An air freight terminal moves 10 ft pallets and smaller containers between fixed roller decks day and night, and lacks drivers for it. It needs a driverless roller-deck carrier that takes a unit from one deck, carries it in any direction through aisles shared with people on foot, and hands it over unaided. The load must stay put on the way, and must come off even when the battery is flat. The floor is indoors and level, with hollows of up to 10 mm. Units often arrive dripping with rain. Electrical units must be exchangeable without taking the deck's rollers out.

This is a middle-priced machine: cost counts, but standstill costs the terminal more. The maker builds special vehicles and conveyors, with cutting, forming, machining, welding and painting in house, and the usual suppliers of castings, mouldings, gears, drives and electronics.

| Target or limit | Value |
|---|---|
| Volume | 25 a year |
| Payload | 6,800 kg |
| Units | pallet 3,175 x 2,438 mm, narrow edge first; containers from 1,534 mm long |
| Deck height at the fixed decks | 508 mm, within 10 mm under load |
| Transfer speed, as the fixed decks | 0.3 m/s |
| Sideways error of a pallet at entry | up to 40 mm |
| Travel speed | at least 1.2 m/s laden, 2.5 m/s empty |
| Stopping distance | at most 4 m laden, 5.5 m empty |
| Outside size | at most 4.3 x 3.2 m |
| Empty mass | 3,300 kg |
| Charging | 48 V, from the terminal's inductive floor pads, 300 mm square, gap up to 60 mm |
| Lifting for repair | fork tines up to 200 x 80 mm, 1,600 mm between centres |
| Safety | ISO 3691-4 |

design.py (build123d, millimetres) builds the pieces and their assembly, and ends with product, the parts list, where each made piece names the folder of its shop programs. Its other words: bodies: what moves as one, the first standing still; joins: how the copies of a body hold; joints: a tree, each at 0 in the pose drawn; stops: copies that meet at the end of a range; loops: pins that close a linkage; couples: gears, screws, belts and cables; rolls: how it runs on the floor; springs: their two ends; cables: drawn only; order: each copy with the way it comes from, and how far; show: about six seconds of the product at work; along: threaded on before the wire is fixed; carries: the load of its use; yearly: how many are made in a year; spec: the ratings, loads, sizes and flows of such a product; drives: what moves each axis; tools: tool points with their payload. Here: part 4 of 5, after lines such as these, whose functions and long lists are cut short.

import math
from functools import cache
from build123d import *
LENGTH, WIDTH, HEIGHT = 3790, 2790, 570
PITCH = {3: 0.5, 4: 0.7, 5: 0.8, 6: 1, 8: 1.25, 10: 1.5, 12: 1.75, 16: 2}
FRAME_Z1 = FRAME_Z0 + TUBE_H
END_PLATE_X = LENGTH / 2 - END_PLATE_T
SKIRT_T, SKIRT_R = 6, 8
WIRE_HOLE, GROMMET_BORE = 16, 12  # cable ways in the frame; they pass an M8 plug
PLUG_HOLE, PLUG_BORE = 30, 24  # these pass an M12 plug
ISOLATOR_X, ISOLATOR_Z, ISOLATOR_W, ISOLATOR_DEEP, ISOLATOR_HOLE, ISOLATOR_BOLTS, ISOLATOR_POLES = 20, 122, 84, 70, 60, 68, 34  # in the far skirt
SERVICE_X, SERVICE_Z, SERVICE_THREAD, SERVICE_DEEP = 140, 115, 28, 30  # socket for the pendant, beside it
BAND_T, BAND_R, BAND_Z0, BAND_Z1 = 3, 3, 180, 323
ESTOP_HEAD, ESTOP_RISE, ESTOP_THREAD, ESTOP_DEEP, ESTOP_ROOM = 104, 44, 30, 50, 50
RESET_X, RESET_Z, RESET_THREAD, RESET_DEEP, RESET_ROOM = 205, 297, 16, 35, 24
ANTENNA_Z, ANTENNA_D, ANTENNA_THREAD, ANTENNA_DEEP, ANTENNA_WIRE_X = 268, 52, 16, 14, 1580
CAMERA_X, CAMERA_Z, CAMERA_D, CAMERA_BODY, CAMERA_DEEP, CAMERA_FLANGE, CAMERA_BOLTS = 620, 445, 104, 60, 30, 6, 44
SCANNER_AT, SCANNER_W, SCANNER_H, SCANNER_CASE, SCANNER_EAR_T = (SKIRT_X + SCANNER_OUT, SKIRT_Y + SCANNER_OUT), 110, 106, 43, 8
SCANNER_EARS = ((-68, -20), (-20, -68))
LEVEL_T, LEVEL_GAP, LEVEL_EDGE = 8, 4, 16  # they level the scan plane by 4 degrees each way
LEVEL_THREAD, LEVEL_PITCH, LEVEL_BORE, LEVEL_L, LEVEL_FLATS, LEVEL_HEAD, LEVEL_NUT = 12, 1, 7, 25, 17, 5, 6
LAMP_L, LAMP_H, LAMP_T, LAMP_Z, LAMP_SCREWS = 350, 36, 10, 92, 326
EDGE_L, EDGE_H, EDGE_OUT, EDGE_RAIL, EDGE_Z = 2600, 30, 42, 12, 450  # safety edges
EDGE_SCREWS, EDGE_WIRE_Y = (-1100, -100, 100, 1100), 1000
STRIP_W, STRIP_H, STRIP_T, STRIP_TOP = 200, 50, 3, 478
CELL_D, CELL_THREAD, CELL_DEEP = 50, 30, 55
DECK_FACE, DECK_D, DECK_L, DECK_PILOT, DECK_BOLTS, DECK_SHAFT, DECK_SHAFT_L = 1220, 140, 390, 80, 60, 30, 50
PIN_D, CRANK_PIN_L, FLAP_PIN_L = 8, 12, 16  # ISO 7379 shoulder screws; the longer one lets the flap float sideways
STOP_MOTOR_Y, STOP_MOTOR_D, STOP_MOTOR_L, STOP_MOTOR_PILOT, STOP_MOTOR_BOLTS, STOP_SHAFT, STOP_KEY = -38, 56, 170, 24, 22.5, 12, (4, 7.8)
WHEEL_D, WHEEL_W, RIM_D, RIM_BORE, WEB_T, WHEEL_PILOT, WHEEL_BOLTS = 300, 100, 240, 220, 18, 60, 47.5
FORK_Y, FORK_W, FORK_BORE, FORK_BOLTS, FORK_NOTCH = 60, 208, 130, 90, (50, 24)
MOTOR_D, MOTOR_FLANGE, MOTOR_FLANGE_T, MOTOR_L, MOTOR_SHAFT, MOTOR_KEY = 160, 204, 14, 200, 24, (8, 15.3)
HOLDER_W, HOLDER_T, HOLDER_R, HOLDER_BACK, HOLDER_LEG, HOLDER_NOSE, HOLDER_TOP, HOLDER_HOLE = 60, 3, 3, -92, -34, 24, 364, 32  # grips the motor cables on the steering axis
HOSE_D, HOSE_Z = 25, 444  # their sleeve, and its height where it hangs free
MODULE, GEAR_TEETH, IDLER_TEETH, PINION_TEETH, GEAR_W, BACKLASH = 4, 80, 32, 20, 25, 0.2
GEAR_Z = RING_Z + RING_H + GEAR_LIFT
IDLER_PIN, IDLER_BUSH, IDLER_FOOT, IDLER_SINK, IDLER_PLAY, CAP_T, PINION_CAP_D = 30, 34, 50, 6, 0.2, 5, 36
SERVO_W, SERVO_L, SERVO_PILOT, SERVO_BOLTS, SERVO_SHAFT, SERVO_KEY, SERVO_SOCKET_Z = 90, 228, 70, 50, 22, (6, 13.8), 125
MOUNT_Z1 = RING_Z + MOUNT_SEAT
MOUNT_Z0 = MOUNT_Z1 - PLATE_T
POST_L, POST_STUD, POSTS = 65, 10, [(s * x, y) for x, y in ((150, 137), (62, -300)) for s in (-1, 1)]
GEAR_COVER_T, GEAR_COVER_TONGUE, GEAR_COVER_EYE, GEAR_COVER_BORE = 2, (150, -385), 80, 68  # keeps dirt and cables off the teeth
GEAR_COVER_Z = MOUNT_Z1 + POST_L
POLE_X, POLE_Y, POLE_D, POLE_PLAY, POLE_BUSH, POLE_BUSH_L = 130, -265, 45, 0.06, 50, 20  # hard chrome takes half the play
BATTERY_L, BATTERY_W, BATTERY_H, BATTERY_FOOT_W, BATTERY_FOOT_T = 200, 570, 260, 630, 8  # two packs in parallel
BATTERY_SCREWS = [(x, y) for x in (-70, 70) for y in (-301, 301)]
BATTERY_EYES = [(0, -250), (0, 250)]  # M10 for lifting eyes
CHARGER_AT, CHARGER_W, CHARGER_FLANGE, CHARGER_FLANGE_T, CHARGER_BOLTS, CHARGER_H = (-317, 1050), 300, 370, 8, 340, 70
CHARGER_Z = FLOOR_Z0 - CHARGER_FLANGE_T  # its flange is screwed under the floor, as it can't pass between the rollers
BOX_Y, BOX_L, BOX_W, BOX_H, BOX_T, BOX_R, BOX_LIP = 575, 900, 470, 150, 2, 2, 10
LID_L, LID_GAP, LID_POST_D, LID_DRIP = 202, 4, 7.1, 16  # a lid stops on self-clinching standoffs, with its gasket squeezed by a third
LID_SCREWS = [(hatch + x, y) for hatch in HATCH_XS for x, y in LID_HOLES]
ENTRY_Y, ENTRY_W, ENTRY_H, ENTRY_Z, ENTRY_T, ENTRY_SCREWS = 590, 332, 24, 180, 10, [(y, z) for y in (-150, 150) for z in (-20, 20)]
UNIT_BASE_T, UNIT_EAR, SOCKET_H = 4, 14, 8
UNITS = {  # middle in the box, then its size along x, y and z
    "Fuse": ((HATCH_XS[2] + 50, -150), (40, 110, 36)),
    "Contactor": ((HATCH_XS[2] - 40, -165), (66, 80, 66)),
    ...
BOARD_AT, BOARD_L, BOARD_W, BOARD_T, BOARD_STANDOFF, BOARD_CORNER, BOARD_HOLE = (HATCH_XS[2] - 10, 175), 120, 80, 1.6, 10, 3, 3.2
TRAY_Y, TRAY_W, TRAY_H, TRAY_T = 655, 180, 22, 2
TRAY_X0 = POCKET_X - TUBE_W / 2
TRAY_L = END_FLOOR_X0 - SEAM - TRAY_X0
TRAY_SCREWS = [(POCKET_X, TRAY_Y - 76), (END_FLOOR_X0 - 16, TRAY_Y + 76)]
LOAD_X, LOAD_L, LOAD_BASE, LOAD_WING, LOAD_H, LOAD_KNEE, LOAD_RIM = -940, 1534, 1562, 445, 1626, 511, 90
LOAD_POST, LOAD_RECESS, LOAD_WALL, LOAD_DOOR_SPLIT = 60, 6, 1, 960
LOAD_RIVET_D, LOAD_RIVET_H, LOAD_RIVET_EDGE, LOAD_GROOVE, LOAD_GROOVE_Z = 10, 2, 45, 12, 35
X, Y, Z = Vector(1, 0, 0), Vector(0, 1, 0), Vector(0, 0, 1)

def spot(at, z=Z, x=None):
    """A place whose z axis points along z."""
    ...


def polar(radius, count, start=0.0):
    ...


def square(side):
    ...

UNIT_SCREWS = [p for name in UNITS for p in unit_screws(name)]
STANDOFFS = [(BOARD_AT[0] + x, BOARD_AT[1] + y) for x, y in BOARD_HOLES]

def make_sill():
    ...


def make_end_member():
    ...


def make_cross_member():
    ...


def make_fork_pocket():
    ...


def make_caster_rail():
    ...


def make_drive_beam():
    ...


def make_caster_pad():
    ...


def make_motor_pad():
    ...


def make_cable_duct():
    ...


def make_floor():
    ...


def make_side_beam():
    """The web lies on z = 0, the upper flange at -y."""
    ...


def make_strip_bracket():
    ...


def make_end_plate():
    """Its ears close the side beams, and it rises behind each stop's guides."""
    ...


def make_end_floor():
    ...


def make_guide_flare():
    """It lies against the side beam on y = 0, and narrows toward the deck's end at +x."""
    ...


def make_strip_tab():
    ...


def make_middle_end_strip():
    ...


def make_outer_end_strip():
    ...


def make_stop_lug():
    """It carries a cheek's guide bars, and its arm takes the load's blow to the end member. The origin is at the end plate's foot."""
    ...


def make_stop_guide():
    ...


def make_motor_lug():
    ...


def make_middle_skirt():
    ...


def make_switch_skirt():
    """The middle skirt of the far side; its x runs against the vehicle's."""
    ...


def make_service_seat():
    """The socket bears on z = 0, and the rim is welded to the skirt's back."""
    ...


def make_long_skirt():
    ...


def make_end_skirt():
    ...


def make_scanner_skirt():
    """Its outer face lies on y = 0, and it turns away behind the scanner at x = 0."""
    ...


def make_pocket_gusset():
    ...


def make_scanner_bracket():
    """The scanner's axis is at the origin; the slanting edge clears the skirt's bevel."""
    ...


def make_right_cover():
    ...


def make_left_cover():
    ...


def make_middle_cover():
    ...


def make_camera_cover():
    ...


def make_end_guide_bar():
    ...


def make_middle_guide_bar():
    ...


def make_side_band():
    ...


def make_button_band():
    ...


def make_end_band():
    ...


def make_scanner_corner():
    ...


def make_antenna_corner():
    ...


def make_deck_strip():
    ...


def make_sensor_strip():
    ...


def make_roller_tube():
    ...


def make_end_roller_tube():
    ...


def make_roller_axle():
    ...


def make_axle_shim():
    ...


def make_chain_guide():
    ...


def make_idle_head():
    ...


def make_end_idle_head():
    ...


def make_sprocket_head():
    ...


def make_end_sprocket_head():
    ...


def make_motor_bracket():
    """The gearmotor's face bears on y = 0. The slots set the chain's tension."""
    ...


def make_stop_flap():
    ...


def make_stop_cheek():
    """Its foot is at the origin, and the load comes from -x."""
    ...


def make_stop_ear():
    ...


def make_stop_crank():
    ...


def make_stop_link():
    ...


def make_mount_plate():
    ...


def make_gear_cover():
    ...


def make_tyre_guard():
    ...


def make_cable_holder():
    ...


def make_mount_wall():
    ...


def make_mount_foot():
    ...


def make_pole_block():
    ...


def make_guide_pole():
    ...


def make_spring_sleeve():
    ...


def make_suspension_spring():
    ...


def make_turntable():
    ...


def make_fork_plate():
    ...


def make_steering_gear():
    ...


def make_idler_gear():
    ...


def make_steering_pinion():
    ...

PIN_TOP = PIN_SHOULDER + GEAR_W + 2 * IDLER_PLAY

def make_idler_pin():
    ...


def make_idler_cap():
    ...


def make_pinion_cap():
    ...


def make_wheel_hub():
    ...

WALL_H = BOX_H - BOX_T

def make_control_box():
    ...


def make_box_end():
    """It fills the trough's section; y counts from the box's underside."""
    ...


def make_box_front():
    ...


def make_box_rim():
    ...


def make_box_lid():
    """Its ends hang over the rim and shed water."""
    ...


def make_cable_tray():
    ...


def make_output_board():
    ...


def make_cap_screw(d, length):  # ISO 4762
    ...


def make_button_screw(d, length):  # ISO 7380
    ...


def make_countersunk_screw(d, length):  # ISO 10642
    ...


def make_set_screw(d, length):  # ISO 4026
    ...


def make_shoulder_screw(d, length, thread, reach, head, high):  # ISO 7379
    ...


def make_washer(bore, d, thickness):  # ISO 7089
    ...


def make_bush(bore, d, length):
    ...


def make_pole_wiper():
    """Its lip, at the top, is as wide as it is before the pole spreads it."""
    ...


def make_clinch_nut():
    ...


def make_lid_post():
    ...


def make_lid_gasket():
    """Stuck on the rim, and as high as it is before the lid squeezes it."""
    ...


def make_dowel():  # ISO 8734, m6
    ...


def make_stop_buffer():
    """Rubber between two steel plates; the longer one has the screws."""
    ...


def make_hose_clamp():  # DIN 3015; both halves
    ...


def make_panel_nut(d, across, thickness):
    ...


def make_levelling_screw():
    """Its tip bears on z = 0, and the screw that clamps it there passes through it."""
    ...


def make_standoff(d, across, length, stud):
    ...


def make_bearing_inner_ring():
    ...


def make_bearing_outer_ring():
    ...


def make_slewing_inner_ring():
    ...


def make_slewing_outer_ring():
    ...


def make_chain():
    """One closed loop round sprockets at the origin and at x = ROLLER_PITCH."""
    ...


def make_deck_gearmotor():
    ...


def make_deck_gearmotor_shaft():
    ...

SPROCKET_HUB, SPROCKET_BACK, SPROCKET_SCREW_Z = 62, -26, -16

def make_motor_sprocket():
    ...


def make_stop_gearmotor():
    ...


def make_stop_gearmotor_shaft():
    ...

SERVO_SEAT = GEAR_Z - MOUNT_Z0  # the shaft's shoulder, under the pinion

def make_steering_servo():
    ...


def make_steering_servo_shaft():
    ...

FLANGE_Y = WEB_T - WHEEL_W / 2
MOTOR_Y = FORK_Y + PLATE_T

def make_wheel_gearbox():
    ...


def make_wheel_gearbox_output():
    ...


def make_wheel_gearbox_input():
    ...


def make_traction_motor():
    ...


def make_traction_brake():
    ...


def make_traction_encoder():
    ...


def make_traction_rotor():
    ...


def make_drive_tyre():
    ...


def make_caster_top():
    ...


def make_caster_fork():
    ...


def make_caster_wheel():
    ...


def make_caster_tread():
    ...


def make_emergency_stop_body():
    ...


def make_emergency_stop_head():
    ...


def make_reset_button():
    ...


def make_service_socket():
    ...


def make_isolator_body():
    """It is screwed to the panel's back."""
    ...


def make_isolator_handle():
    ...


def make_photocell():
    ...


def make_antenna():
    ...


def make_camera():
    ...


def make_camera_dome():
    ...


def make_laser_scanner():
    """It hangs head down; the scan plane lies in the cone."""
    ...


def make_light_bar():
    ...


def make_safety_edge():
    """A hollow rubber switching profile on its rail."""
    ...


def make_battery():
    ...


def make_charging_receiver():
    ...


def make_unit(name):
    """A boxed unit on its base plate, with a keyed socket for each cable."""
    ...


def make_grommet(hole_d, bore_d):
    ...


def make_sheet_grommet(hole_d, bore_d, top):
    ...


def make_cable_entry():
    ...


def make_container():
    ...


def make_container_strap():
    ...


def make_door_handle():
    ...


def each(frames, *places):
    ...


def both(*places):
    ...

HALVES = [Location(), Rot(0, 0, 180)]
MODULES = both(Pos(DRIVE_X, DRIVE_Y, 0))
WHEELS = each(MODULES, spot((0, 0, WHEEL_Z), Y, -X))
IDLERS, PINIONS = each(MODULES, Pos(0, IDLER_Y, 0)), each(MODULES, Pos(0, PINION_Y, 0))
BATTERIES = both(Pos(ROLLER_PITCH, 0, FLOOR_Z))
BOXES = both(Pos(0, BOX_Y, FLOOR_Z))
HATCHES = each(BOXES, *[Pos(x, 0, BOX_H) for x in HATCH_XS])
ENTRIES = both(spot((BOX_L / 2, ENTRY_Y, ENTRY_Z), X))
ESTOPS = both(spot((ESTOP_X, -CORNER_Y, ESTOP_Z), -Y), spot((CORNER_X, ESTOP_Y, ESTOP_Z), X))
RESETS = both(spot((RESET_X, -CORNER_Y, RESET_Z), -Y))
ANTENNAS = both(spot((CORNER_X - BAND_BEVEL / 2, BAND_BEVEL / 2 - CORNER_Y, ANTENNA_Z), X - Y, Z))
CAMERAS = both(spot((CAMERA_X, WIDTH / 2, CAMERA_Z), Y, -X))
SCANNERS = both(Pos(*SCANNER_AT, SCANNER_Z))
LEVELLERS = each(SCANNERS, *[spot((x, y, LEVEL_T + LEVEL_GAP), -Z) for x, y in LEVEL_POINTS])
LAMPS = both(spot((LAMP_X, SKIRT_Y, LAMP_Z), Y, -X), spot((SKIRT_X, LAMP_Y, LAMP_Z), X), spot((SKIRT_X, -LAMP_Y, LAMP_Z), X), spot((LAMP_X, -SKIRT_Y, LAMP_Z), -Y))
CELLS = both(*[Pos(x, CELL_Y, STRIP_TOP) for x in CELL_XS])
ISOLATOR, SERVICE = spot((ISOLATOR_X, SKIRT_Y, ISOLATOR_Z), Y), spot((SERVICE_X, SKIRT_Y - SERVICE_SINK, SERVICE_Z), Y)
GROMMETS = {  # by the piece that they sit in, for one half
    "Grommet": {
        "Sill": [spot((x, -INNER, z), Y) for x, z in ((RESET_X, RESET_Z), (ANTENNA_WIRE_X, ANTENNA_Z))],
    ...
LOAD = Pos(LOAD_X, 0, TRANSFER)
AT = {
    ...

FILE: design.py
    "Cover post": each(MODULES, *[Pos(x, y, MOUNT_Z1) for x, y in POSTS]),
    "Gear cover": each(MODULES, Pos(0, 0, GEAR_COVER_Z)),
    "Cover grommet": each(MODULES, Pos(0, 0, GEAR_COVER_Z)),
    "Gear cover screw": each(MODULES, *[Pos(x, y, GEAR_COVER_Z + GEAR_COVER_T) for x, y in POSTS]),
    "Steering gear": each(MODULES, Pos(0, 0, GEAR_Z)),
    "Idler pin": each(IDLERS, Pos(0, 0, MOUNT_Z1)),
    "Idler gear": each(IDLERS, Pos(0, 0, GEAR_Z) * Rot(0, 0, 180 / IDLER_TEETH)),
    "Idler bush": each(IDLERS, Pos(0, 0, GEAR_Z)),
    "Idler cap": each(IDLERS, Pos(0, 0, MOUNT_Z1 + PIN_TOP)),
    "Idler screw": each(IDLERS, Pos(0, 0, MOUNT_Z1 + PIN_TOP + CAP_T)),
    "Steering servo": each(PINIONS, Pos(0, 0, MOUNT_Z0)),
    "Steering servo shaft": each(PINIONS, Pos(0, 0, MOUNT_Z0)),
    "Servo screw": each(PINIONS, *[Pos(x, y, MOUNT_Z1) for x, y in polar(SERVO_BOLTS, 4, 45)]),
    "Steering pinion": each(PINIONS, Pos(0, 0, GEAR_Z)),
    "Pinion cap": each(PINIONS, Pos(0, 0, GEAR_Z + GEAR_W)),
    "Pinion screw": each(PINIONS, Pos(0, 0, GEAR_Z + GEAR_W + CAP_T)),
    **dict.fromkeys(("Wheel gearbox", "Wheel gearbox output", "Wheel gearbox input", "Traction motor", "Traction rotor", "Traction brake", "Traction encoder", "Drive tyre"), WHEELS),
    "Traction motor screw": each(WHEELS, *[Pos(x, y, MOTOR_Y + MOTOR_FLANGE_T) for x, y in polar(FORK_BOLTS, 6)]),
    "Wheel hub": each(WHEELS, Pos(0, 0, -WHEEL_W / 2)),
    "Wheel screw": each(WHEELS, *[spot((x, y, -WHEEL_W / 2), -Z) for x, y in polar(WHEEL_BOLTS, 8)]),
    # battery and controls
    "Battery": BATTERIES,
    "Battery screw": each(BATTERIES, *[Pos(x, y, BATTERY_FOOT_T) for x, y in BATTERY_SCREWS]),
    "Charging receiver": [Pos(*CHARGER_AT, CHARGER_Z)],
    "Receiver screw": [Pos(*CHARGER_AT, CHARGER_Z) * spot((x, y, 0), -Z) for x, y in square(CHARGER_BOLTS)],
    "Control box": BOXES,
    "Box end": each(BOXES, spot((-BOX_L / 2, 0, 0), X)),
    "Box front": each(BOXES, spot((BOX_L / 2 - BOX_T, 0, 0), X)),
    "Box rim": each(BOXES, Pos(0, 0, WALL_H)),
    "Lid post": each(BOXES, *[Pos(x, y, WALL_H) for x, y in LID_SCREWS]),
    "Lid gasket": HATCHES,
    "Clinch nut": each(ENTRIES, *[spot((y, z, -BOX_T), -Z) for y, z in ENTRY_SCREWS]),
    **{name: each(BOXES, Pos(*UNITS[name][0], BOX_T)) for name in UNITS if name != "Computer"},
    "Navigation computer": each(BOXES[:1], Pos(*UNITS["Computer"][0], BOX_T)),
    "Network unit": each(BOXES[1:], Pos(*UNITS["Computer"][0], BOX_T)),
    "Unit screw": each(BOXES, *[Pos(x, y, BOX_T + UNIT_BASE_T) for x, y in UNIT_SCREWS]),
    "Standoff": each(BOXES, *[Pos(x, y, BOX_T) for x, y in STANDOFFS]),
    "Output board": each(BOXES, Pos(*BOARD_AT, BOX_T + BOARD_STANDOFF)),
    "Board screw": each(BOXES, *[Pos(x, y, BOX_T + BOARD_STANDOFF + BOARD_T) for x, y in STANDOFFS]),
    "Cable entry": ENTRIES,
    "Entry screw": each(ENTRIES, *[Pos(y, z, ENTRY_T) for y, z in ENTRY_SCREWS]),
    "Box lid": each(HATCHES, Pos(0, 0, LID_GAP)),
    "Lid screw": each(BOXES, *[Pos(x, y, BOX_H + LID_GAP + BOX_T) for x, y in LID_SCREWS]),
    "Cable tray": both(Pos(TRAY_X0 + TRAY_L / 2, TRAY_Y, FRAME_Z1)),
    "Tray screw": both(*[Pos(x, y, FRAME_Z1 + TRAY_T) for x, y in TRAY_SCREWS]),
    **{name: both(*[place for places in walls.values() for place in places]) for name, walls in GROMMETS.items()},
    "Isolator body": [ISOLATOR],
    "Isolator handle": [ISOLATOR * Pos(0, 0, 4)],
    "Isolator screw": each([ISOLATOR], *[Pos(x, y) for x, y in square(ISOLATOR_BOLTS)]),
    "Service socket": [SERVICE],
    "Service socket nut": [SERVICE * Pos(0, 0, -SKIRT_T)],
    # sensors and signals
    "Emergency stop body": ESTOPS,
    "Emergency stop head": ESTOPS,
    "Emergency stop nut": each(ESTOPS, Pos(0, 0, -BAND_T)),
    "Reset button": RESETS,
    "Reset button nut": each(RESETS, Pos(0, 0, -BAND_T)),
    "Antenna": ANTENNAS,
    "Antenna nut": each(ANTENNAS, Pos(0, 0, -BAND_T)),
    "Camera": CAMERAS,
    "Camera dome": CAMERAS,
    "Camera screw": each(CAMERAS, *[Pos(x, y, CAMERA_FLANGE) for x, y in polar(CAMERA_BOLTS, 3, 90)]),
    "Scanner bracket": SCANNERS,
    "Levelling screw": LEVELLERS,
    "Levelling nut": each(LEVELLERS, Pos(0, 0, LEVEL_GAP + LEVEL_T + LEVEL_NUT)),
    "Levelling clamp screw": each(LEVELLERS, Pos(0, 0, LEVEL_L + LEVEL_HEAD)),
    "Laser scanner": SCANNERS,
    "Scanner screw": each(SCANNERS, *[spot((x, y, -SCANNER_EAR_T), -Z) for x, y in SCANNER_EARS]),
    "Light bar": LAMPS,
    "Light bar screw": each(LAMPS, *[Pos(s * LAMP_SCREWS / 2, 0, 5) for s in (-1, 1)]),
    "Photocell": CELLS,
    "Photocell nut": each(CELLS, Pos(0, 0, -STRIP_T)),
    "Safety edge": both(spot((LENGTH / 2, 0, EDGE_Z), X)),
    "Edge screw": both(*[spot((END_PLATE_X, y, EDGE_Z), -X) for y in EDGE_SCREWS]),
    # the load
    "Container": [LOAD],
    "Container strap": each([LOAD], *[spot((s * (LOAD_L / 2 - LOAD_RIVET_EDGE), -LOAD_BASE / 2 - LOAD_WING, LOAD_DOOR_SPLIT - 40), -Y) for s in (-1, 1)]),
    "Container handle": [LOAD * spot((LOAD_L / 2, 0, LOAD_DOOR_SPLIT), X)],
}

# Every screw of rollers, stops, casters, drive modules and charging receiver is fitted with medium threadlocker.
CAP_SCREWS = {  # ISO 4762: thread and length
    "Axle screw": (8, 20), "Buffer screw": (8, 20), "Hose clamp screw": (6, 45), "Bracket screw": (12, 30), "Deck gearmotor screw": (10, 25), "Caster screw": (16, 40), "Block screw": (16, 70), "Outer ring screw": (12, 45),
    "Inner ring screw": (12, 70), "Idler screw": (12, 90), "Servo screw": (8, 40), "Pinion screw": (8, 20), "Traction motor screw": (10, 55), "Wheel screw": (12, 35),
    "Battery screw": (8, 16), "Receiver screw": (8, 16), "Unit screw": (5, 12), "Board screw": (3, 6), "Entry screw": (4, 14), "Lid screw": (4, 8), "Scanner screw": (6, 16),
    "Levelling clamp screw": (6, 40), "Light bar screw": (5, 10), "Edge screw": (8, 16),
}
BUTTON_SCREWS = {  # ISO 7380
    "Cover screw": (8, 12), "Side band screw": (6, 10), "End band screw": (6, 10), "Strip screw": (8, 12), "End strip screw": (8, 16), "Tray screw": (6, 10), "Camera screw": (4, 10),
    "Guard screw": (5, 10), "Holder screw": (5, 12), "Isolator screw": (5, 16), "Gear cover screw": (6, 10),
}
SET_SCREWS = {"Sprocket set screw": (8, 16), "Crank set screw": (5, 6), "Pole set screw": (12, 25)}  # ISO 4026

if __name__ == "__main__":
    assembly = Compound(children=[
        *[place * make_floor() for place in AT["Floor"]],  # Floor
        *[place * make_fork_pocket() for place in AT["Fork pocket"]],  # Fork pocket
        *[place * make_cross_member() for place in AT["Cross member"]],  # Cross member
        *[place * make_sill() for place in AT["Sill"]],  # Sill
        *[place * make_end_member() for place in AT["End member"]],  # End member
        *[place * make_caster_rail() for place in AT["Caster rail"]],  # Caster rail
        *[place * make_caster_pad() for place in AT["Caster pad"]],  # Caster pad
        *[place * make_drive_beam() for place in AT["Drive beam"]],  # Drive beam
        *[place * make_side_beam() for place in AT["Side beam"]],  # Side beam
        *[place * make_strip_bracket() for place in AT["Strip bracket"]],  # Strip bracket
        *[place * make_end_plate() for place in AT["End plate"]],  # End plate
        *[place * make_end_floor() for place in AT["End floor"]],  # End floor
        *[place * make_strip_tab() for place in AT["Strip tab"]],  # Strip tab
        *[place * make_guide_flare() for place in AT["Guide flare"]],  # Guide flare
        *[place * make_stop_lug() for place in AT["Stop lug"]],  # Stop lug
        *[place * make_stop_guide() for place in AT["Stop guide"]],  # Stop guide
        *[place * make_motor_lug() for place in AT["Motor lug"]],  # Motor lug
        *[place * make_motor_pad() for place in AT["Motor pad"]],  # Motor pad
        *[place * make_cable_duct() for place in AT["Cable duct"]],  # Cable duct
        *[place * make_middle_skirt() for place in AT["Middle skirt"]],  # Middle skirt
        *[place * make_switch_skirt() for place in AT["Switch skirt"]],  # Switch skirt
        *[place * make_service_seat() for place in AT["Service seat"]],  # Service seat
        *[place * make_long_skirt() for place in AT["Long skirt"]],  # Long skirt
        *[place * make_scanner_skirt() for place in AT["Scanner skirt"]],  # Scanner skirt
        *[place * make_end_skirt() for place in AT["End skirt"]],  # End skirt
        *[place * make_pocket_gusset() for place in AT["Pocket gusset"]],  # Pocket gusset
        *[place * make_right_cover() for place in AT["Right cover"]],  # Right cover
        *[place * make_camera_cover() for place in AT["Camera cover"]],  # Camera cover
        *[place * make_middle_cover() for place in AT["Middle cover"]],  # Middle cover
        *[place * make_left_cover() for place in AT["Left cover"]],  # Left cover
        *[place * make_end_guide_bar() for place in AT["End guide bar"]],  # End guide bar
        *[place * make_middle_guide_bar() for place in AT["Middle guide bar"]],  # Middle guide bar
        *[place * make_button_screw(*BUTTON_SCREWS["Cover screw"]) for place in AT["Cover screw"]],  # Cover screw
        *[place * make_button_band() for place in AT["Button band"]],  # Button band
        *[place * make_side_band() for place in AT["Side band"]],  # Side band
        *[place * make_end_band() for place in AT["End band"]],  # End band
        *[place * make_scanner_corner() for place in AT["Scanner corner"]],  # Scanner corner
        *[place * make_antenna_corner() for place in AT["Antenna corner"]],  # Antenna corner
        *[place * make_button_screw(*BUTTON_SCREWS["Side band screw"]) for place in AT["Side band screw"]],  # Side band screw
        *[place * make_button_screw(*BUTTON_SCREWS["End band screw"]) for place in AT["End band screw"]],  # End band screw
        *[place * make_deck_strip() for place in AT["Deck strip"]],  # Deck strip
        *[place * make_sensor_strip() for place in AT["Sensor strip"]],  # Sensor strip
        *[place * make_button_screw(*BUTTON_SCREWS["Strip screw"]) for place in AT["Strip screw"]],  # Strip screw
        *[place * make_middle_end_strip() for place in AT["Middle end strip"]],  # Middle end strip
        *[place * make_outer_end_strip() for place in AT["Outer end strip"]],  # Outer end strip
        *[place * make_button_screw(*BUTTON_SCREWS["End strip screw"]) for place in AT["End strip screw"]],  # End strip screw
        *[place * make_roller_tube() for place in AT["Roller tube"]],  # Roller tube
        *[place * make_sprocket_head() for place in AT["Sprocket head"]],  # Sprocket head
        *[place * make_idle_head() for place in AT["Idle head"]],  # Idle head
        *[place * make_end_roller_tube() for place in AT["End roller tube"]],  # End roller tube
        *[place * make_end_sprocket_head() for place in AT["End sprocket head"]],  # End sprocket head
        *[place * make_end_idle_head() for place in AT["End idle head"]],  # End idle head
        *[place * make_bearing_outer_ring() for place in AT["Roller bearing outer ring"]],  # Roller bearing outer ring
        *[place * make_bearing_inner_ring() for place in AT["Roller bearing inner ring"]],  # Roller bearing inner ring
        *[place * make_roller_axle() for place in AT["Roller axle"]],  # Roller axle
        *[place * make_axle_shim() for place in AT["Axle shim"]],  # Axle shim
        *[place * make_cap_screw(*CAP_SCREWS["Axle screw"]) for place in AT["Axle screw"]],  # Axle screw
        *[place * make_chain_guide() for place in AT["Chain guide"]],  # Chain guide
        *[place * make_countersunk_screw(6, 25) for place in AT["Chain guide screw"]],  # Chain guide screw
        *[place * make_chain() for place in AT["Chain"]],  # Chain
        *[place * make_motor_bracket() for place in AT["Motor bracket"]],  # Motor bracket
        *[place * make_washer(13, 24, 2.5) for place in AT["Bracket washer"]],  # Bracket washer
        *[place * make_cap_screw(*CAP_SCREWS["Bracket screw"]) for place in AT["Bracket screw"]],  # Bracket screw
        *[place * make_deck_gearmotor() for place in AT["Deck gearmotor"]],  # Deck gearmotor
        *[place * make_deck_gearmotor_shaft() for place in AT["Deck gearmotor shaft"]],  # Deck gearmotor shaft
        *[place * make_cap_screw(*CAP_SCREWS["Deck gearmotor screw"]) for place in AT["Deck gearmotor screw"]],  # Deck gearmotor screw
        *[place * make_motor_sprocket() for place in AT["Motor sprocket"]],  # Motor sprocket
        *[place * make_set_screw(*SET_SCREWS["Sprocket set screw"]) for place in AT["Sprocket set screw"]],  # Sprocket set screw
        *[place * make_stop_flap() for place in AT["Stop flap"]],  # Stop flap
        *[place * make_stop_cheek() for place in AT["Stop cheek"]],  # Stop cheek
        *[place * make_stop_ear() for place in AT["Stop ear"]],  # Stop ear
        *[place * make_stop_buffer() for place in AT["Stop buffer"]],  # Stop buffer
        *[place * make_cap_screw(*CAP_SCREWS["Buffer screw"]) for place in AT["Buffer screw"]],  # Buffer screw
        *[place * make_stop_gearmotor() for place in AT["Stop gearmotor"]],  # Stop gearmotor
        *[place * make_stop_gearmotor_shaft() for place in AT["Stop gearmotor shaft"]],  # Stop gearmotor shaft
        *[place * make_countersunk_screw(5, 20) for place in AT["Stop gearmotor screw"]],  # Stop gearmotor screw
        *[place * make_stop_crank() for place in AT["Stop crank"]],  # Stop crank
        *[place * make_set_screw(*SET_SCREWS["Crank set screw"]) for place in AT["Crank set screw"]],  # Crank set screw
        *[place * make_stop_link() for place in AT["Stop link"]],  # Stop link
        *[place * make_shoulder_screw(PIN_D, CRANK_PIN_L, 6, 11, 13, 5.5) for place in AT["Crank pin"]],  # Crank pin
        *[place * make_shoulder_screw(PIN_D, FLAP_PIN_L, 6, 11, 13, 5.5) for place in AT["Flap pin"]],  # Flap pin
        *[place * make_caster_top() for place in AT["Caster top"]],  # Caster top
        *[place * make_caster_fork() for place in AT["Caster fork"]],  # Caster fork
        *[place * make_caster_wheel() for place in AT["Caster wheel"]],  # Caster wheel
        *[place * make_caster_tread() for place in AT["Caster tread"]],  # Caster tread
        *[place * make_cap_screw(*CAP_SCREWS["Caster screw"]) for place in AT["Caster screw"]],  # Caster screw
        *[place * make_mount_plate() for place in AT["Mount plate"]],  # Mount plate
        *[place * make_mount_wall() for place in AT["Mount wall"]],  # Mount wall
        *[place * make_mount_foot() for place in AT["Mount foot"]],  # Mount foot
        *[place * make_bush(POLE_D, POLE_BUSH, POLE_BUSH_L) for place in AT["Upper pole bush"]],  # Upper pole bush
        *[place * make_bush(POLE_D, POLE_BUSH, POLE_BUSH_L) for place in AT["Lower pole bush"]],  # Lower pole bush
        *[place * make_pole_wiper() for place in AT["Pole wiper"]],  # Pole wiper
        *[place * make_guide_pole() for place in AT["Guide pole"]],  # Guide pole
        *[place * make_pole_block() for place in AT["Pole block"]],  # Pole block
        *[place * make_set_screw(*SET_SCREWS["Pole set screw"]) for place in AT["Pole set screw"]],  # Pole set screw
        *[place * make_cap_screw(*CAP_SCREWS["Block screw"]) for place in AT["Block screw"]],  # Block screw
        *[place * make_spring_sleeve() for place in AT["Spring sleeve"]],  # Spring sleeve
        *[place * make_suspension_spring() for place in AT["Suspension spring"]],  # Suspension spring
        *[place * make_slewing_outer_ring() for place in AT["Slewing outer ring"]],  # Slewing outer ring
        *[place * make_slewing_inner_ring() for place in AT["Slewing inner ring"]],  # Slewing inner ring
        *[place * make_cap_screw(*CAP_SCREWS["Outer ring screw"]) for place in AT["Outer ring screw"]],  # Outer ring screw
        *[place * make_cap_screw(*CAP_SCREWS["Inner ring screw"]) for place in AT["Inner ring screw"]],  # Inner ring screw
        *[place * make_turntable() for place in AT["Turntable"]],  # Turntable
        *[place * make_fork_plate() for place in AT["Fork plate"]],  # Fork plate
        *[place * make_dowel() for place in AT["Steering dowel"]],  # Steering dowel
        *[place * make_tyre_guard() for place in AT["Tyre guard"]],  # Tyre guard
        *[place * make_button_screw(*BUTTON_SCREWS["Guard screw"]) for place in AT["Guard screw"]],  # Guard screw
        *[place * make_cable_holder() for place in AT["Cable holder"]],  # Cable holder
        *[place * make_button_screw(*BUTTON_SCREWS["Holder screw"]) for place in AT["Holder screw"]],  # Holder screw
        *[place * make_sheet_grommet(HOLDER_HOLE, HOSE_D, HOLDER_T) for place in AT["Holder grommet"]],  # Holder grommet
        *[place * make_hose_clamp() for place in AT["Hose clamp"]],  # Hose clamp
        *[place * make_cap_screw(*CAP_SCREWS["Hose clamp screw"]) for place in AT["Hose clamp screw"]],  # Hose clamp screw
        *[place * make_standoff(6, 10, POST_L, POST_STUD) for place in AT["Cover post"]],  # Cover post
        *[place * make_gear_cover() for place in AT["Gear cover"]],  # Gear cover
        *[place * make_sheet_grommet(GEAR_COVER_EYE, GEAR_COVER_BORE, GEAR_COVER_T) for place in AT["Cover grommet"]],  # Cover grommet
        *[place * make_button_screw(*BUTTON_SCREWS["Gear cover screw"]) for place in AT["Gear cover screw"]],  # Gear cover screw
        *[place * make_steering_gear() for place in AT["Steering gear"]],  # Steering gear
        *[place * make_idler_pin() for place in AT["Idler pin"]],  # Idler pin
        *[place * make_idler_gear() for place in AT["Idler gear"]],  # Idler gear
        *[place * make_bush(IDLER_PIN, IDLER_BUSH, GEAR_W) for place in AT["Idler bush"]],  # Idler bush
        *[place * make_idler_cap() for place in AT["Idler cap"]],  # Idler cap
        *[place * make_cap_screw(*CAP_SCREWS["Idler screw"]) for place in AT["Idler screw"]],  # Idler screw
        *[place * make_steering_servo() for place in AT["Steering servo"]],  # Steering servo
        *[place * make_steering_servo_shaft() for place in AT["Steering servo shaft"]],  # Steering servo shaft
        *[place * make_cap_screw(*CAP_SCREWS["Servo screw"]) for place in AT["Servo screw"]],  # Servo screw
        *[place * make_steering_pinion() for place in AT["Steering pinion"]],  # Steering pinion
        *[place * make_pinion_cap() for place in AT["Pinion cap"]],  # Pinion cap
        *[place * make_cap_screw(*CAP_SCREWS["Pinion screw"]) for place in AT["Pinion screw"]],  # Pinion screw
        *[place * make_wheel_gearbox() for place in AT["Wheel gearbox"]],  # Wheel gearbox
        *[place * make_wheel_gearbox_output() for place in AT["Wheel gearbox output"]],  # Wheel gearbox output
        *[place * make_wheel_gearbox_input() for place in AT["Wheel gearbox input"]],  # Wheel gearbox input
        *[place * make_traction_motor() for place in AT["Traction motor"]],  # Traction motor
        *[place * make_traction_rotor() for place in AT["Traction rotor"]],  # Traction rotor
        *[place * make_traction_brake() for place in AT["Traction brake"]],  # Traction brake
        *[place * make_traction_encoder() for place in AT["Traction encoder"]],  # Traction encoder
        *[place * make_drive_tyre() for place in AT["Drive tyre"]],  # Drive tyre
        *[place * make_cap_screw(*CAP_SCREWS["Traction motor screw"]) for place in AT["Traction motor screw"]],  # Traction motor screw
        *[place * make_wheel_hub() for place in AT["Wheel hub"]],  # Wheel hub
        *[place * make_cap_screw(*CAP_SCREWS["Wheel screw"]) for place in AT["Wheel screw"]],  # Wheel screw
        *[place * make_battery() for place in AT["Battery"]],  # Battery
        *[place * make_cap_screw(*CAP_SCREWS["Battery screw"]) for place in AT["Battery screw"]],  # Battery screw
        *[place * make_charging_receiver() for place in AT["Charging receiver"]],  # Charging receiver
        *[place * make_cap_screw(*CAP_SCREWS["Receiver screw"]) for place in AT["Receiver screw"]],  # Receiver screw
        *[place * make_control_box() for place in AT["Control box"]],  # Control box
        *[place * make_box_end() for place in AT["Box end"]],  # Box end
        *[place * make_box_front() for place in AT["Box front"]],  # Box front
        *[place * make_box_rim() for place in AT["Box rim"]],  # Box rim
        *[place * make_lid_post() for place in AT["Lid post"]],  # Lid post
        *[place * make_lid_gasket() for place in AT["Lid gasket"]],  # Lid gasket
        *[place * make_clinch_nut() for place in AT["Clinch nut"]],  # Clinch nut
        *[place * make_unit("Fuse") for place in AT["Fuse"]],  # Fuse
        *[place * make_unit("Contactor") for place in AT["Contactor"]],  # Contactor
        *[place * make_unit("Traction inverter") for place in AT["Traction inverter"]],  # Traction inverter
        *[place * make_unit("Branch fuse") for place in AT["Branch fuse"]],  # Branch fuse
        *[place * make_unit("Steering drive") for place in AT["Steering drive"]],  # Steering drive
        *[place * make_unit("Deck drive") for place in AT["Deck drive"]],  # Deck drive
        *[place * make_unit("Converter") for place in AT["Converter"]],  # Converter
        *[place * make_unit("Safety controller") for place in AT["Safety controller"]],  # Safety controller
        *[place * make_unit("Rescue relays") for place in AT["Rescue relays"]],  # Rescue relays
        *[place * make_unit("Computer") for place in AT["Navigation computer"]],  # Navigation computer
        *[place * make_unit("Computer") for place in AT["Network unit"]],  # Network unit
        *[place * make_cap_screw(*CAP_SCREWS["Unit screw"]) for place in AT["Unit screw"]],  # Unit screw
        *[place * make_standoff(3, 5.5, BOARD_STANDOFF, 6) for place in AT["Standoff"]],  # Standoff
        *[place * make_output_board() for place in AT["Output board"]],  # Output board
        *[place * make_cap_screw(*CAP_SCREWS["Board screw"]) for place in AT["Board screw"]],  # Board screw
        *[place * make_cable_entry() for place in AT["Cable entry"]],  # Cable entry
        *[place * make_cap_screw(*CAP_SCREWS["Entry screw"]) for place in AT["Entry screw"]],  # Entry screw
        *[place * make_box_lid() for place in AT["Box lid"]],  # Box lid
        *[place * make_cap_screw(*CAP_SCREWS["Lid screw"]) for place in AT["Lid screw"]],  # Lid screw
        *[place * make_cable_tray() for place in AT["Cable tray"]],  # Cable tray
        *[place * make_button_screw(*BUTTON_SCREWS["Tray screw"]) for place in AT["Tray screw"]],  # Tray screw
        *[place * make_grommet(WIRE_HOLE, GROMMET_BORE) for place in AT["Grommet"]],  # Grommet
        *[place * make_grommet(PLUG_HOLE, PLUG_BORE) for place in AT["Wide grommet"]],  # Wide grommet
        *[place * make_isolator_body() for place in AT["Isolator body"]],  # Isolator body
        *[place * make_isolator_handle() for place in AT["Isolator handle"]],  # Isolator handle
        *[place * make_button_screw(*BUTTON_SCREWS["Isolator screw"]) for place in AT["Isolator screw"]],  # Isolator screw
        *[place * make_service_socket() for place in AT["Service socket"]],  # Service socket
        *[place * make_panel_nut(SERVICE_THREAD, 34, 6) for place in AT["Service socket nut"]],  # Service socket nut
        *[place * make_emergency_stop_body() for place in AT["Emergency stop body"]],  # Emergency stop body
        *[place * make_emergency_stop_head() for place in AT["Emergency stop head"]],  # Emergency stop head
        *[place * make_panel_nut(ESTOP_THREAD, 38, 6) for place in AT["Emergency stop nut"]],  # Emergency stop nut
        *[place * make_reset_button() for place in AT["Reset button"]],  # Reset button
        *[place * make_panel_nut(RESET_THREAD, 19, 4) for place in AT["Reset button nut"]],  # Reset button nut
        *[place * make_antenna() for place in AT["Antenna"]],  # Antenna
        *[place * make_panel_nut(ANTENNA_THREAD, 22, 5) for place in AT["Antenna nut"]],  # Antenna nut
        *[place * make_camera() for place in AT["Camera"]],  # Camera
        *[place * make_camera_dome() for place in AT["Camera dome"]],  # Camera dome
        *[place * make_button_screw(*BUTTON_SCREWS["Camera screw"]) for place in AT["Camera screw"]],  # Camera screw
        *[place * make_scanner_bracket() for place in AT["Scanner bracket"]],  # Scanner bracket
        *[place * make_levelling_screw() for place in AT["Levelling screw"]],  # Levelling screw
        *[place * make_panel_nut(LEVEL_THREAD, LEVEL_FLATS, LEVEL_NUT) for place in AT["Levelling nut"]],  # Levelling nut
        *[place * make_cap_screw(*CAP_SCREWS["Levelling clamp screw"]) for place in AT["Levelling clamp screw"]],  # Levelling clamp screw
        *[place * make_laser_scanner() for place in AT["Laser scanner"]],  # Laser scanner

        *[place * make_cap_screw(*CAP_SCREWS["Scanner screw"]) for place in AT["Scanner screw"]],  # Scanner screw
        *[place * make_light_bar() for place in AT["Light bar"]],  # Light bar
        *[place * make_cap_screw(*CAP_SCREWS["Light bar screw"]) for place in AT["Light bar screw"]],  # Light bar screw
        *[place * make_photocell() for place in AT["Photocell"]],  # Photocell
        *[place * make_panel_nut(CELL_THREAD, 36, 6) for place in AT["Photocell nut"]],  # Photocell nut
        *[place * make_safety_edge() for place in AT["Safety edge"]],  # Safety edge
        *[place * make_cap_screw(*CAP_SCREWS["Edge screw"]) for place in AT["Edge screw"]],  # Edge screw
        *[place * make_container() for place in AT["Container"]],  # Container
        *[place * make_container_strap() for place in AT["Container strap"]],  # Container strap
        *[place * make_door_handle() for place in AT["Container handle"]],  # Container handle
    ])


# ================================================================ the product
def share(k, of, *pieces):
    """The copies of these pieces that belong to the k-th of so many like units."""
    return [f"{piece}-{k * len(AT[piece]) // of + i + 1}" for piece in pieces for i in range(len(AT[piece]) // of)]


def one(piece, k):
    return f"{piece}-{k + 1}"


def point(place, x=0.0, y=0.0, z=0.0):
    return [round(v, 3) for v in (place * Pos(x, y, z)).position]


def way(place, direction):
    return [round(v, 4) + 0.0 for v in (Rot(place.orientation) * Pos(Vector(direction).normalized())).position]


def tapped(d, mouths, depth, pitch=None, male=False):
    """Threads along z, from each mouth over a signed depth."""
    return [{"male": male, "d": d, "pitch": pitch or PITCH[d], "from": [x, y, z], "to": [x, y, z + depth]} for x, y, z in mouths]


def on_circle(radius, count, start, z):
    return [(x, y, z) for x, y in polar(radius, count, start)]


def bought(name, material, finish, grams, threads=None):
    return {"bought": name, "material": material, "finish": finish, "grams": grams, **({"threads": threads} if threads else {})}


RED, PALE, DECK_GREY, ROLLER_GREY, DARK = "#b3141c paint", "#c3cacb paint", "#dadde2 paint", "#c8c6c0 paint", "dark grey paint"
S235, S355, C45, CRMO = "mild steel S235", "structural steel S355", "steel C45", "alloy steel 42CrMo4"
MADE = [
    (S355, RED, ["Floor", "Fork pocket", "Cross member", "Sill", "End member", "Caster rail", "Caster pad", "Drive beam", "Side beam", "End plate", "End floor", "Stop lug", "Stop flap", "Stop cheek",
                 "Stop ear", "Stop guide", "Motor lug", "Guide flare", "Strip tab", "Motor pad", "Middle end strip", "Outer end strip"]),
    (S235, RED, ["Strip bracket", "Cable duct", "End guide bar", "Middle guide bar", "Middle skirt", "Switch skirt", "Service seat", "Long skirt", "Scanner skirt", "End skirt", "Right cover", "Camera cover", "Middle cover", "Left cover"]),
    (S235, PALE, ["Pocket gusset", "Button band", "Side band", "End band", "Scanner corner", "Antenna corner"]),
    (S235, DECK_GREY, ["Deck strip", "Sensor strip"]),
    (S355, "zinc steel", ["Stop crank", "Stop link", "Pole block", "Spring sleeve", "Wheel hub"]),
    (S355, DARK, ["Mount plate", "Mount wall", "Mount foot", "Turntable", "Fork plate", "Motor bracket"]),
    (S235, "black paint", ["Scanner bracket"]),
    (S355, ROLLER_GREY, ["Roller tube", "Idle head", "End roller tube", "End idle head"]),
    (C45, ROLLER_GREY, ["Sprocket head", "End sprocket head"]),
    (C45, "zinc steel", ["Roller axle"]),
    ("acetal (POM)", "black plastic", ["Chain guide"]),
    ("free-cutting steel 11SMnPb30", "zinc steel", ["Idler cap", "Pinion cap"]),
    ("hardened shaft steel", "chrome", ["Guide pole"]),
    (CRMO, "blackened steel", ["Steering gear", "Idler gear", "Steering pinion", "Idler pin"]),
    ("spring steel", "blue paint", ["Suspension spring"]),
    ("galvanised steel DX51D", "zinc steel", ["Cable tray", "Gear cover", "Tyre guard", "Cable holder", "Axle shim"]),
    ("steel DC01", "light grey paint", ["Control box", "Box end", "Box front", "Box rim", "Box lid"]),
    ("FR4", "green plastic", ["Output board"]),
]
ROLLER_BEARING = "sealed spherical roller bearing BS2-2205-2RS, 25 x 52 x 23, static 44 kN, self-aligning by 0.5 degrees"
SLEWING = "sealed crossed roller bearing RU297, 210 x 380 x 40, 16 holes in each ring, static 281 kN"
GEARBOX = "planetary wheel gearbox 20:1, 900 N m, output flange in taper roller bearings with lip seal, 30 kN radial"
TRACTION = "AC synchronous traction motor 48 V 5 kW, 16 N m at 3000 rpm, 3900 rpm at most, with spring brake 32 N m 24 V and safety-rated sine-cosine encoder"
SERVO = "servo gearmotor 48 V 750 W, planetary gearbox 50:1 with long bearing neck, 105 N m, 168 N m peak, with brake and safety-rated multiturn absolute encoder"
DECK_MOTOR = "brushless gear motor 48 V 1.1 kW, 55:1, 170 N m at 54 rpm, with spring brake 5 N m and encoder"
STOP_MOTOR = "DC gear motor 56 mm, 24 V 30 W, 10 N m at 20 rpm, keyed shaft, with brake, and two-channel absolute PWM encoder on its output"
CASTER = "heavy twin-wheel swivel caster 250 x 2 x 110, trail 105, crowned cast polyurethane treads, ball-bearing wheels, 4500 kg at 6 km/h, 3000 kg at 11 km/h"
ESTOP = "palm emergency stop button, 104 mm head, pull release, 2 NC, IP67, with 0.5 m lead and M12 plug"
CAMERA = "360 degree pan-tilt-zoom dome camera, Ethernet, 24 V 6 W, with 0.5 m lead and M12 plug"
RESET = "reset push button 16 mm, 1 NO, 24 V, with 0.5 m lead and M8 plug"
ANTENNA = "WiFi dome antenna 2.4 and 5 GHz, M16 stud, with 0.5 m lead and SMA plug"
CELL = "diffuse photocell M30 with flush bezel, 24 V"
SWITCH = "two-pole battery isolator 80 V 2 x 250 A, rotary, for a padlock, IP67"
SOCKET = "panel socket, 4 poles of 16 A and 15 for signals, with screw cap, IP67"
LEVELLER = "hollow levelling screw M12 x 1 x 25, bore 7, with lock nut"
DRIVE_FEATURES = "24 V logic supply, safe torque off, brake output with external release input"
AKE = "IATA AKE (LD3) air cargo container"
BOUGHT = {
    **{name: {"bought": f"ISO4762 M{d}x{length}"} for name, (d, length) in CAP_SCREWS.items()},
    **{name: {"bought": f"ISO7380 M{d}x{length}"} for name, (d, length) in BUTTON_SCREWS.items()},
    **{name: {"bought": f"ISO4026 M{d}x{length}"} for name, (d, length) in SET_SCREWS.items()},
    "Stop gearmotor screw": {"bought": "ISO10642 M5x20"},
    "Chain guide screw": {"bought": "ISO10642 M6x25"},
    "Bracket washer": {"bought": "ISO7089 M12"},
    "Roller bearing outer ring": bought(ROLLER_BEARING, "bearing steel", "ground steel", 150),
    "Roller bearing inner ring": bought(ROLLER_BEARING, "bearing steel", "ground steel", 110),
    "Clinch nut": {"bought": "CLINCH M4"},
    "Lid post": {"bought": "STANDOFF M4x6"},
    "Lid gasket": bought("self-adhesive sealing strip 10 x 6, closed-cell EPDM foam, laid as a frame", "foam", "black rubber", 12),
    "Chain": bought("roller chain 10B-1, simplex, with oil-filled sintered bushes, 58 pitches, with connecting link", "steel", "grey steel", 875),
    "Deck gearmotor": bought(DECK_MOTOR, "aluminium", "#5b6f82 paint", 17000, tapped(10, on_circle(DECK_BOLTS, 4, 45, 0), -20)),
    "Deck gearmotor shaft": bought(DECK_MOTOR, "steel", "bright steel", 3500),
    "Motor sprocket": bought("sprocket 10B-1, 18 teeth, bore 30, keyway 8", C45, "steel", 760,
                             [{"male": False, "d": 8, "pitch": PITCH[8], "from": [0, SPROCKET_HUB / 2, SPROCKET_SCREW_Z], "to": [0, DECK_SHAFT / 2, SPROCKET_SCREW_Z]}]),
    "Stop buffer": bought("rubber-metal buffer rail 40 x 40 x 300, 60 Shore A, 2.5 kN/mm", "steel and natural rubber", "black rubber", 1400),
    "Crank pin": bought("shoulder screw 8 x 12, M6, ISO 7379, 12.9", "alloy steel 12.9", "blackened steel", 12, tapped(6, [(0, 0, 0)], -11, male=True)),
    "Flap pin": bought("shoulder screw 8 x 16, M6, ISO 7379, 12.9", "alloy steel 12.9", "blackened steel", 13.5, tapped(6, [(0, 0, 0)], -11, male=True)),
    "Stop gearmotor": bought(STOP_MOTOR, "steel", "black paint", 1500, tapped(5, on_circle(STOP_MOTOR_BOLTS, 4, 45, 0), -12)),
    "Stop gearmotor shaft": bought(STOP_MOTOR, "steel", "bright steel", 200),
    "Caster top": bought(CASTER, "steel", "zinc steel", 15000),
    "Caster fork": bought(CASTER, "steel", "zinc steel", 19500),
    "Caster wheel": bought(CASTER, "cast iron", "grey paint", 12000),
    "Caster tread": bought(CASTER, "polyurethane", "#a8642a plastic", 1800),
    **dict.fromkeys(("Upper pole bush", "Lower pole bush"), bought("wrapped composite bush 45 x 50 x 20", "steel with bronze and PTFE lining", "tin-plated steel", 56)),
    "Pole wiper": bought("wiper ring 45 x 52 x 4, NBR lip in a steel case", "rubber NBR", "black rubber", 5),
    "Idler bush": bought("wrapped composite bush 30 x 34 x 25", "steel with bronze and PTFE lining", "tin-plated steel", 38),
    "Steering dowel": bought("hardened dowel pin 12 m6 x 40, steel, ISO 8734", "hardened steel, 60 HRC", "ground steel", 35.5),
    "Hose clamp": bought("pipe clamp DIN 3015-1, group 3, for 25", "PP", "green plastic", 25),
    "Holder grommet": bought("split gripping grommet for a hole of 32, bore 25, 3 mm panel", "rubber EPDM", "black rubber", 5),
    "Slewing outer ring": bought(SLEWING, "bearing steel", "ground steel", 11700),
    "Slewing inner ring": bought(SLEWING, "bearing steel", "ground steel", 9600),
    "Steering servo": bought(SERVO, "aluminium", "black paint", 6000, tapped(8, on_circle(SERVO_BOLTS, 4, 45, 0), -18)),
    "Steering servo shaft": bought(SERVO, "steel", "bright steel", 1400, tapped(8, [(0, 0, SERVO_SEAT + GEAR_W - 1)], -20)),
    "Wheel gearbox": bought(GEARBOX, "cast iron", "#5b6f82 paint", 7500, tapped(10, on_circle(FORK_BOLTS, 6, 0, FORK_Y), -20)),
    "Wheel gearbox output": bought(GEARBOX, "steel", "bright steel", 7000, tapped(12, on_circle(WHEEL_BOLTS, 8, 0, FLANGE_Y), 22)),
    "Wheel gearbox input": bought(GEARBOX, "steel", "bright steel", 700),
    "Traction motor": bought(TRACTION, "aluminium", "aluminium", 16000),
    "Traction rotor": bought(TRACTION, "steel", "bright steel", 7000),
    "Traction brake": bought(TRACTION, "steel", "black paint", 4500),
    "Traction encoder": bought(TRACTION, "aluminium", "blue paint", 250),
    "Drive tyre": bought("press-on tyre 300 x 100 x 240, polyurethane on a steel band, 2500 kg", "polyurethane", "#a8642a plastic", 6500),
    "Battery": bought("lithium-ion battery pack 48 V 110 Ah in a sealed steel case, for parallel use, with BMS on CAN, protection and thermistors, 250 A peak, 150 A peak charge", "steel", "black paint", 67500,
                      tapped(10, [(x, y, BATTERY_H) for x, y in BATTERY_EYES], -20)),
    "Isolator body": bought(SWITCH, "PA6-GF30", "black plastic", 850, tapped(5, [(x, y, -SKIRT_T) for x, y in square(ISOLATOR_BOLTS)], -14)),
    "Isolator handle": bought(SWITCH, "PA6-GF30", "red plastic", 40),
    "Service socket": bought(SOCKET, "brass", "nickel", 110, tapped(SERVICE_THREAD, [(0, 0, 0)], -20, 1.5, True)),
    "Service socket nut": bought(SOCKET, "brass", "nickel", 14, tapped(SERVICE_THREAD, [(0, 0, 0)], -6, 1.5)),
    "Charging receiver": bought("inductive charging receiver with rectifier and CAN, 48 V 90 A, with its flange 8 mm behind its face", "potted coil", "dark grey plastic", 16000),
    "Fuse": bought("fuse holder with 250 A main and 16 A control fuse, 80 V", "PA6-GF30", "black plastic", 250),
    "Branch fuse": bought("two-way fuse holder with 2 x 40 A fuses, 80 V", "PA6-GF30", "black plastic", 90),
    "Contactor": bought("DC contactor 48 V 250 A with precharge, coil 24 V", "PA6-GF30", "black plastic", 700),
    "Traction inverter": bought(f"AC traction inverter 48 V, 130 A rated, 350 A peak, battery current limited to 180 A, regenerative, with {DRIVE_FEATURES}, and encoder feed-through", "aluminium", "aluminium", 2800),
    "Steering drive": bought(f"servo drive 48 V, 20 A rated, 60 A peak, with {DRIVE_FEATURES}, and encoder feed-through", "aluminium", "blue paint", 700),
    "Deck drive": bought(f"servo drive 48 V, 30 A rated, 80 A peak, with {DRIVE_FEATURES}", "aluminium", "blue paint", 700),
    "Converter": bought("DC/DC converter 48 V to 24 V, 15 A, with decoupling diode", "aluminium", "aluminium", 900),
    "Rescue relays": bought("relay module with four contacts of 16 A, coils 24 V, plug-in terminals", "PA6", "green plastic", 220),
    "Safety controller": bought("safety controller 24 V with 16 inputs, 8 outputs, a 6 A relay contact, and two safe encoder inputs, for safely limited speed and monitored stop SS1, PL e", "PC", "yellow plastic", 800),
    "Navigation computer": bought("fanless navigation computer 24 V 40 W with CAN, Ethernet and WiFi", "aluminium", "black paint", 1300),
    "Network unit": bought("Ethernet switch with CAN gateway and WiFi client, 24 V 12 W", "aluminium", "grey paint", 900),
    "Standoff": bought("male-female hexagon standoff M3 x 10 + 6, 5.5 across flats, brass", "brass", "brass", 2.23, tapped(3, [(0, 0, -0.75)], -5.25, male=True) + tapped(3, [(0, 0, BOARD_STANDOFF)], -6)),
    "Cover post": bought("male-female hexagon standoff M6 x 65 + 10, 10 across flats, steel", "steel", "zinc steel", 44, tapped(6, [(0, 0, -1.5)], 1.5 - POST_STUD, male=True) + tapped(6, [(0, 0, POST_L)], -POST_STUD)),
    "Cover grommet": bought("open cable grommet for a hole of 80, bore 68, 2 mm panel", "rubber EPDM", "black rubber", 17),
    "Cable entry": bought("split cable entry plate with rubber grips and strain relief, 24 ways, IP65", "PA6", "black plastic", 220),
    "Grommet": bought("push-in cable grommet for a hole of 16, bore 12", "rubber EPDM", "black rubber", 2),
    "Wide grommet": bought("push-in cable grommet for a hole of 30, bore 24", "rubber EPDM", "black rubber", 4),
    "Emergency stop body": bought(ESTOP, "PA6", "black plastic", 110, tapped(ESTOP_THREAD, [(0, 0, 0)], -20, 1.5, True)),
    "Emergency stop head": bought(ESTOP, "PA6", "#a01018 plastic", 80),
    "Emergency stop nut": bought(ESTOP, "PA6", "black plastic", 6, tapped(ESTOP_THREAD, [(0, 0, 0)], -6, 1.5)),
    "Reset button": bought(RESET, "PA6", "black plastic", 15, tapped(RESET_THREAD, [(0, 0, 0)], -15, 1, True)),
    "Reset button nut": bought(RESET, "brass", "nickel", 3, tapped(RESET_THREAD, [(0, 0, 0)], -4, 1)),
    "Antenna": bought(ANTENNA, "ASA", "white plastic", 70, tapped(ANTENNA_THREAD, [(0, 0, 0)], 1 - ANTENNA_DEEP, 1.5, True)),
    "Antenna nut": bought(ANTENNA, "brass", "nickel", 6, tapped(ANTENNA_THREAD, [(0, 0, 0)], -5, 1.5)),
    "Camera": bought(CAMERA, "aluminium", "white paint", 380),
    "Camera dome": bought(CAMERA, "PC", "black plastic", 25),
    "Laser scanner": bought("safety laser scanner 275 degrees, 9 m, with switched protective and warning fields and Ethernet range data, 24 V 7 W, with 0.5 m leads and M12 plugs", "aluminium", "black paint", 1300),
    "Levelling screw": bought(LEVELLER, "steel", "blackened steel", 22, tapped(LEVEL_THREAD, [(0, 0, 0)], LEVEL_L, LEVEL_PITCH, True)),
    "Levelling nut": bought(LEVELLER, "steel", "blackened steel", 6, tapped(LEVEL_THREAD, [(0, 0, 0)], -LEVEL_NUT, LEVEL_PITCH)),
    "Light bar": bought("RGB LED signal bar 350 mm, 24 V 6 W", "PC", "#b9bcbe plastic", 180),
    "Photocell": bought(CELL, "PBT", "black plastic", 90, tapped(CELL_THREAD, [(0, 0, 0)], -40, 1.5, True)),
    "Photocell nut": bought(CELL, "PBT", "black plastic", 6, tapped(CELL_THREAD, [(0, 0, 0)], -6, 1.5)),
    "Safety edge": bought("pressure-sensitive safety edge 30 x 42 x 2600 on aluminium rail", "aluminium and EPDM", "black rubber", 2900, tapped(8, [(y, 0, 0) for y in EDGE_SCREWS], EDGE_RAIL)),
    "Container": {**bought(AKE, "aluminium", "aluminium", 80000), "prop": True},
    "Container strap": {**bought(AKE, "polyester webbing", "black plastic", 60), "prop": True},
    "Container handle": {**bought(AKE, "polyester webbing", "black plastic", 20), "prop": True},
}
PIECES = {name: {"folder": name.lower().replace(" ", "_"), "material": material, "finish": finish} for material, finish, names in MADE for name in names} | BOUGHT

bodies, joins, joints, stops, loops, couples, springs, drives, order = {"frame": ["Floor-1"]}, [], [], [], [], [], [], [], []


def join(kind, first, *others):
    joins.extend([first, other, kind] for other in others)


def joint(name, on, copies, place, axis, kind="hinge", **more):
    bodies[name] = copies
    joints.append({"name": name, "type": kind, "on": on, "moves": name, "at": point(place), "axis": way(place, axis), **more})


def put(copies, place, direction, travel):
    return {"put": [copies] if isinstance(copies, str) else copies, "from": way(place, direction), "travel": travel}


def thread(copies, place, *moves):
    """A step of several straight moves, told from the copies' place outward."""
    return {"put": [copies] if isinstance(copies, str) else copies, "path": [point(Rot(place.orientation), *move) for move in moves]}


def group(name, first, *steps):
    return {"group": name, "steps": [{"put": [first] if isinstance(first, str) else first}, *steps]}


# The frame is MIG welded in a jig, and painted as one.
order.append({"put": ["Floor-1"]})
SKIRTS = ("Middle skirt-1", "Switch skirt-1")
for k, half in enumerate(HALVES):
    order += [put(one("Fork pocket", k), half, X, 300), put(one("Cross member", k), half, Z, 200)]
for k, half in enumerate(HALVES):
    order += [put(SKIRTS[k], half, -Y, 100), put(one("Sill", k), half, -Y, 200)]
join("weld", "Switch skirt-1", "Service seat-1")
order.append(thread("Service seat-1", HALVES[0], (0, -60, 0), (0, 0, 400)))
for k, half in enumerate(HALVES):
    near, far, pocket, cross, end = one("Sill", k), one("Sill", 1 - k), one("Fork pocket", k), one("Cross member", k), one("End member", k)
    rails, gussets = share(k, 2, "Caster rail"), share(k, 2, "Pocket gusset")
    join("weld", "Floor-1", pocket, SKIRTS[k])
    join("weld", cross, pocket, near, far, *rails, one("Drive beam", k))
    join("weld", end, near, far, *rails, one("Drive beam", k), one("End skirt", k))
    join("weld", near, SKIRTS[k], one("Long skirt", k))
    join("weld", far, one("Scanner skirt", k), one("Side beam", k))
    join("weld", SKIRTS[k], gussets[0])
    join("weld", one("Long skirt", k), gussets[1], pocket)
    order += [put([*rails, one("Drive beam", k)], half, Z, 200), put(end, half, X, 200), put(one("Long skirt", k), half, -Y, 150), put(one("Scanner skirt", k), half, Y, 250),
              put(one("End skirt", k), half, X, 150), put(gussets, half, -Y, 150)]
for k, half in enumerate(HALVES):
    join("weld", one("Side beam", k), *share(k, 2, "Strip bracket"), "End plate-1", "End plate-2")
    order += [put(one("Side beam", k), half, Z, 300), put(share(k, 2, "Strip bracket"), half, Z, 200)]
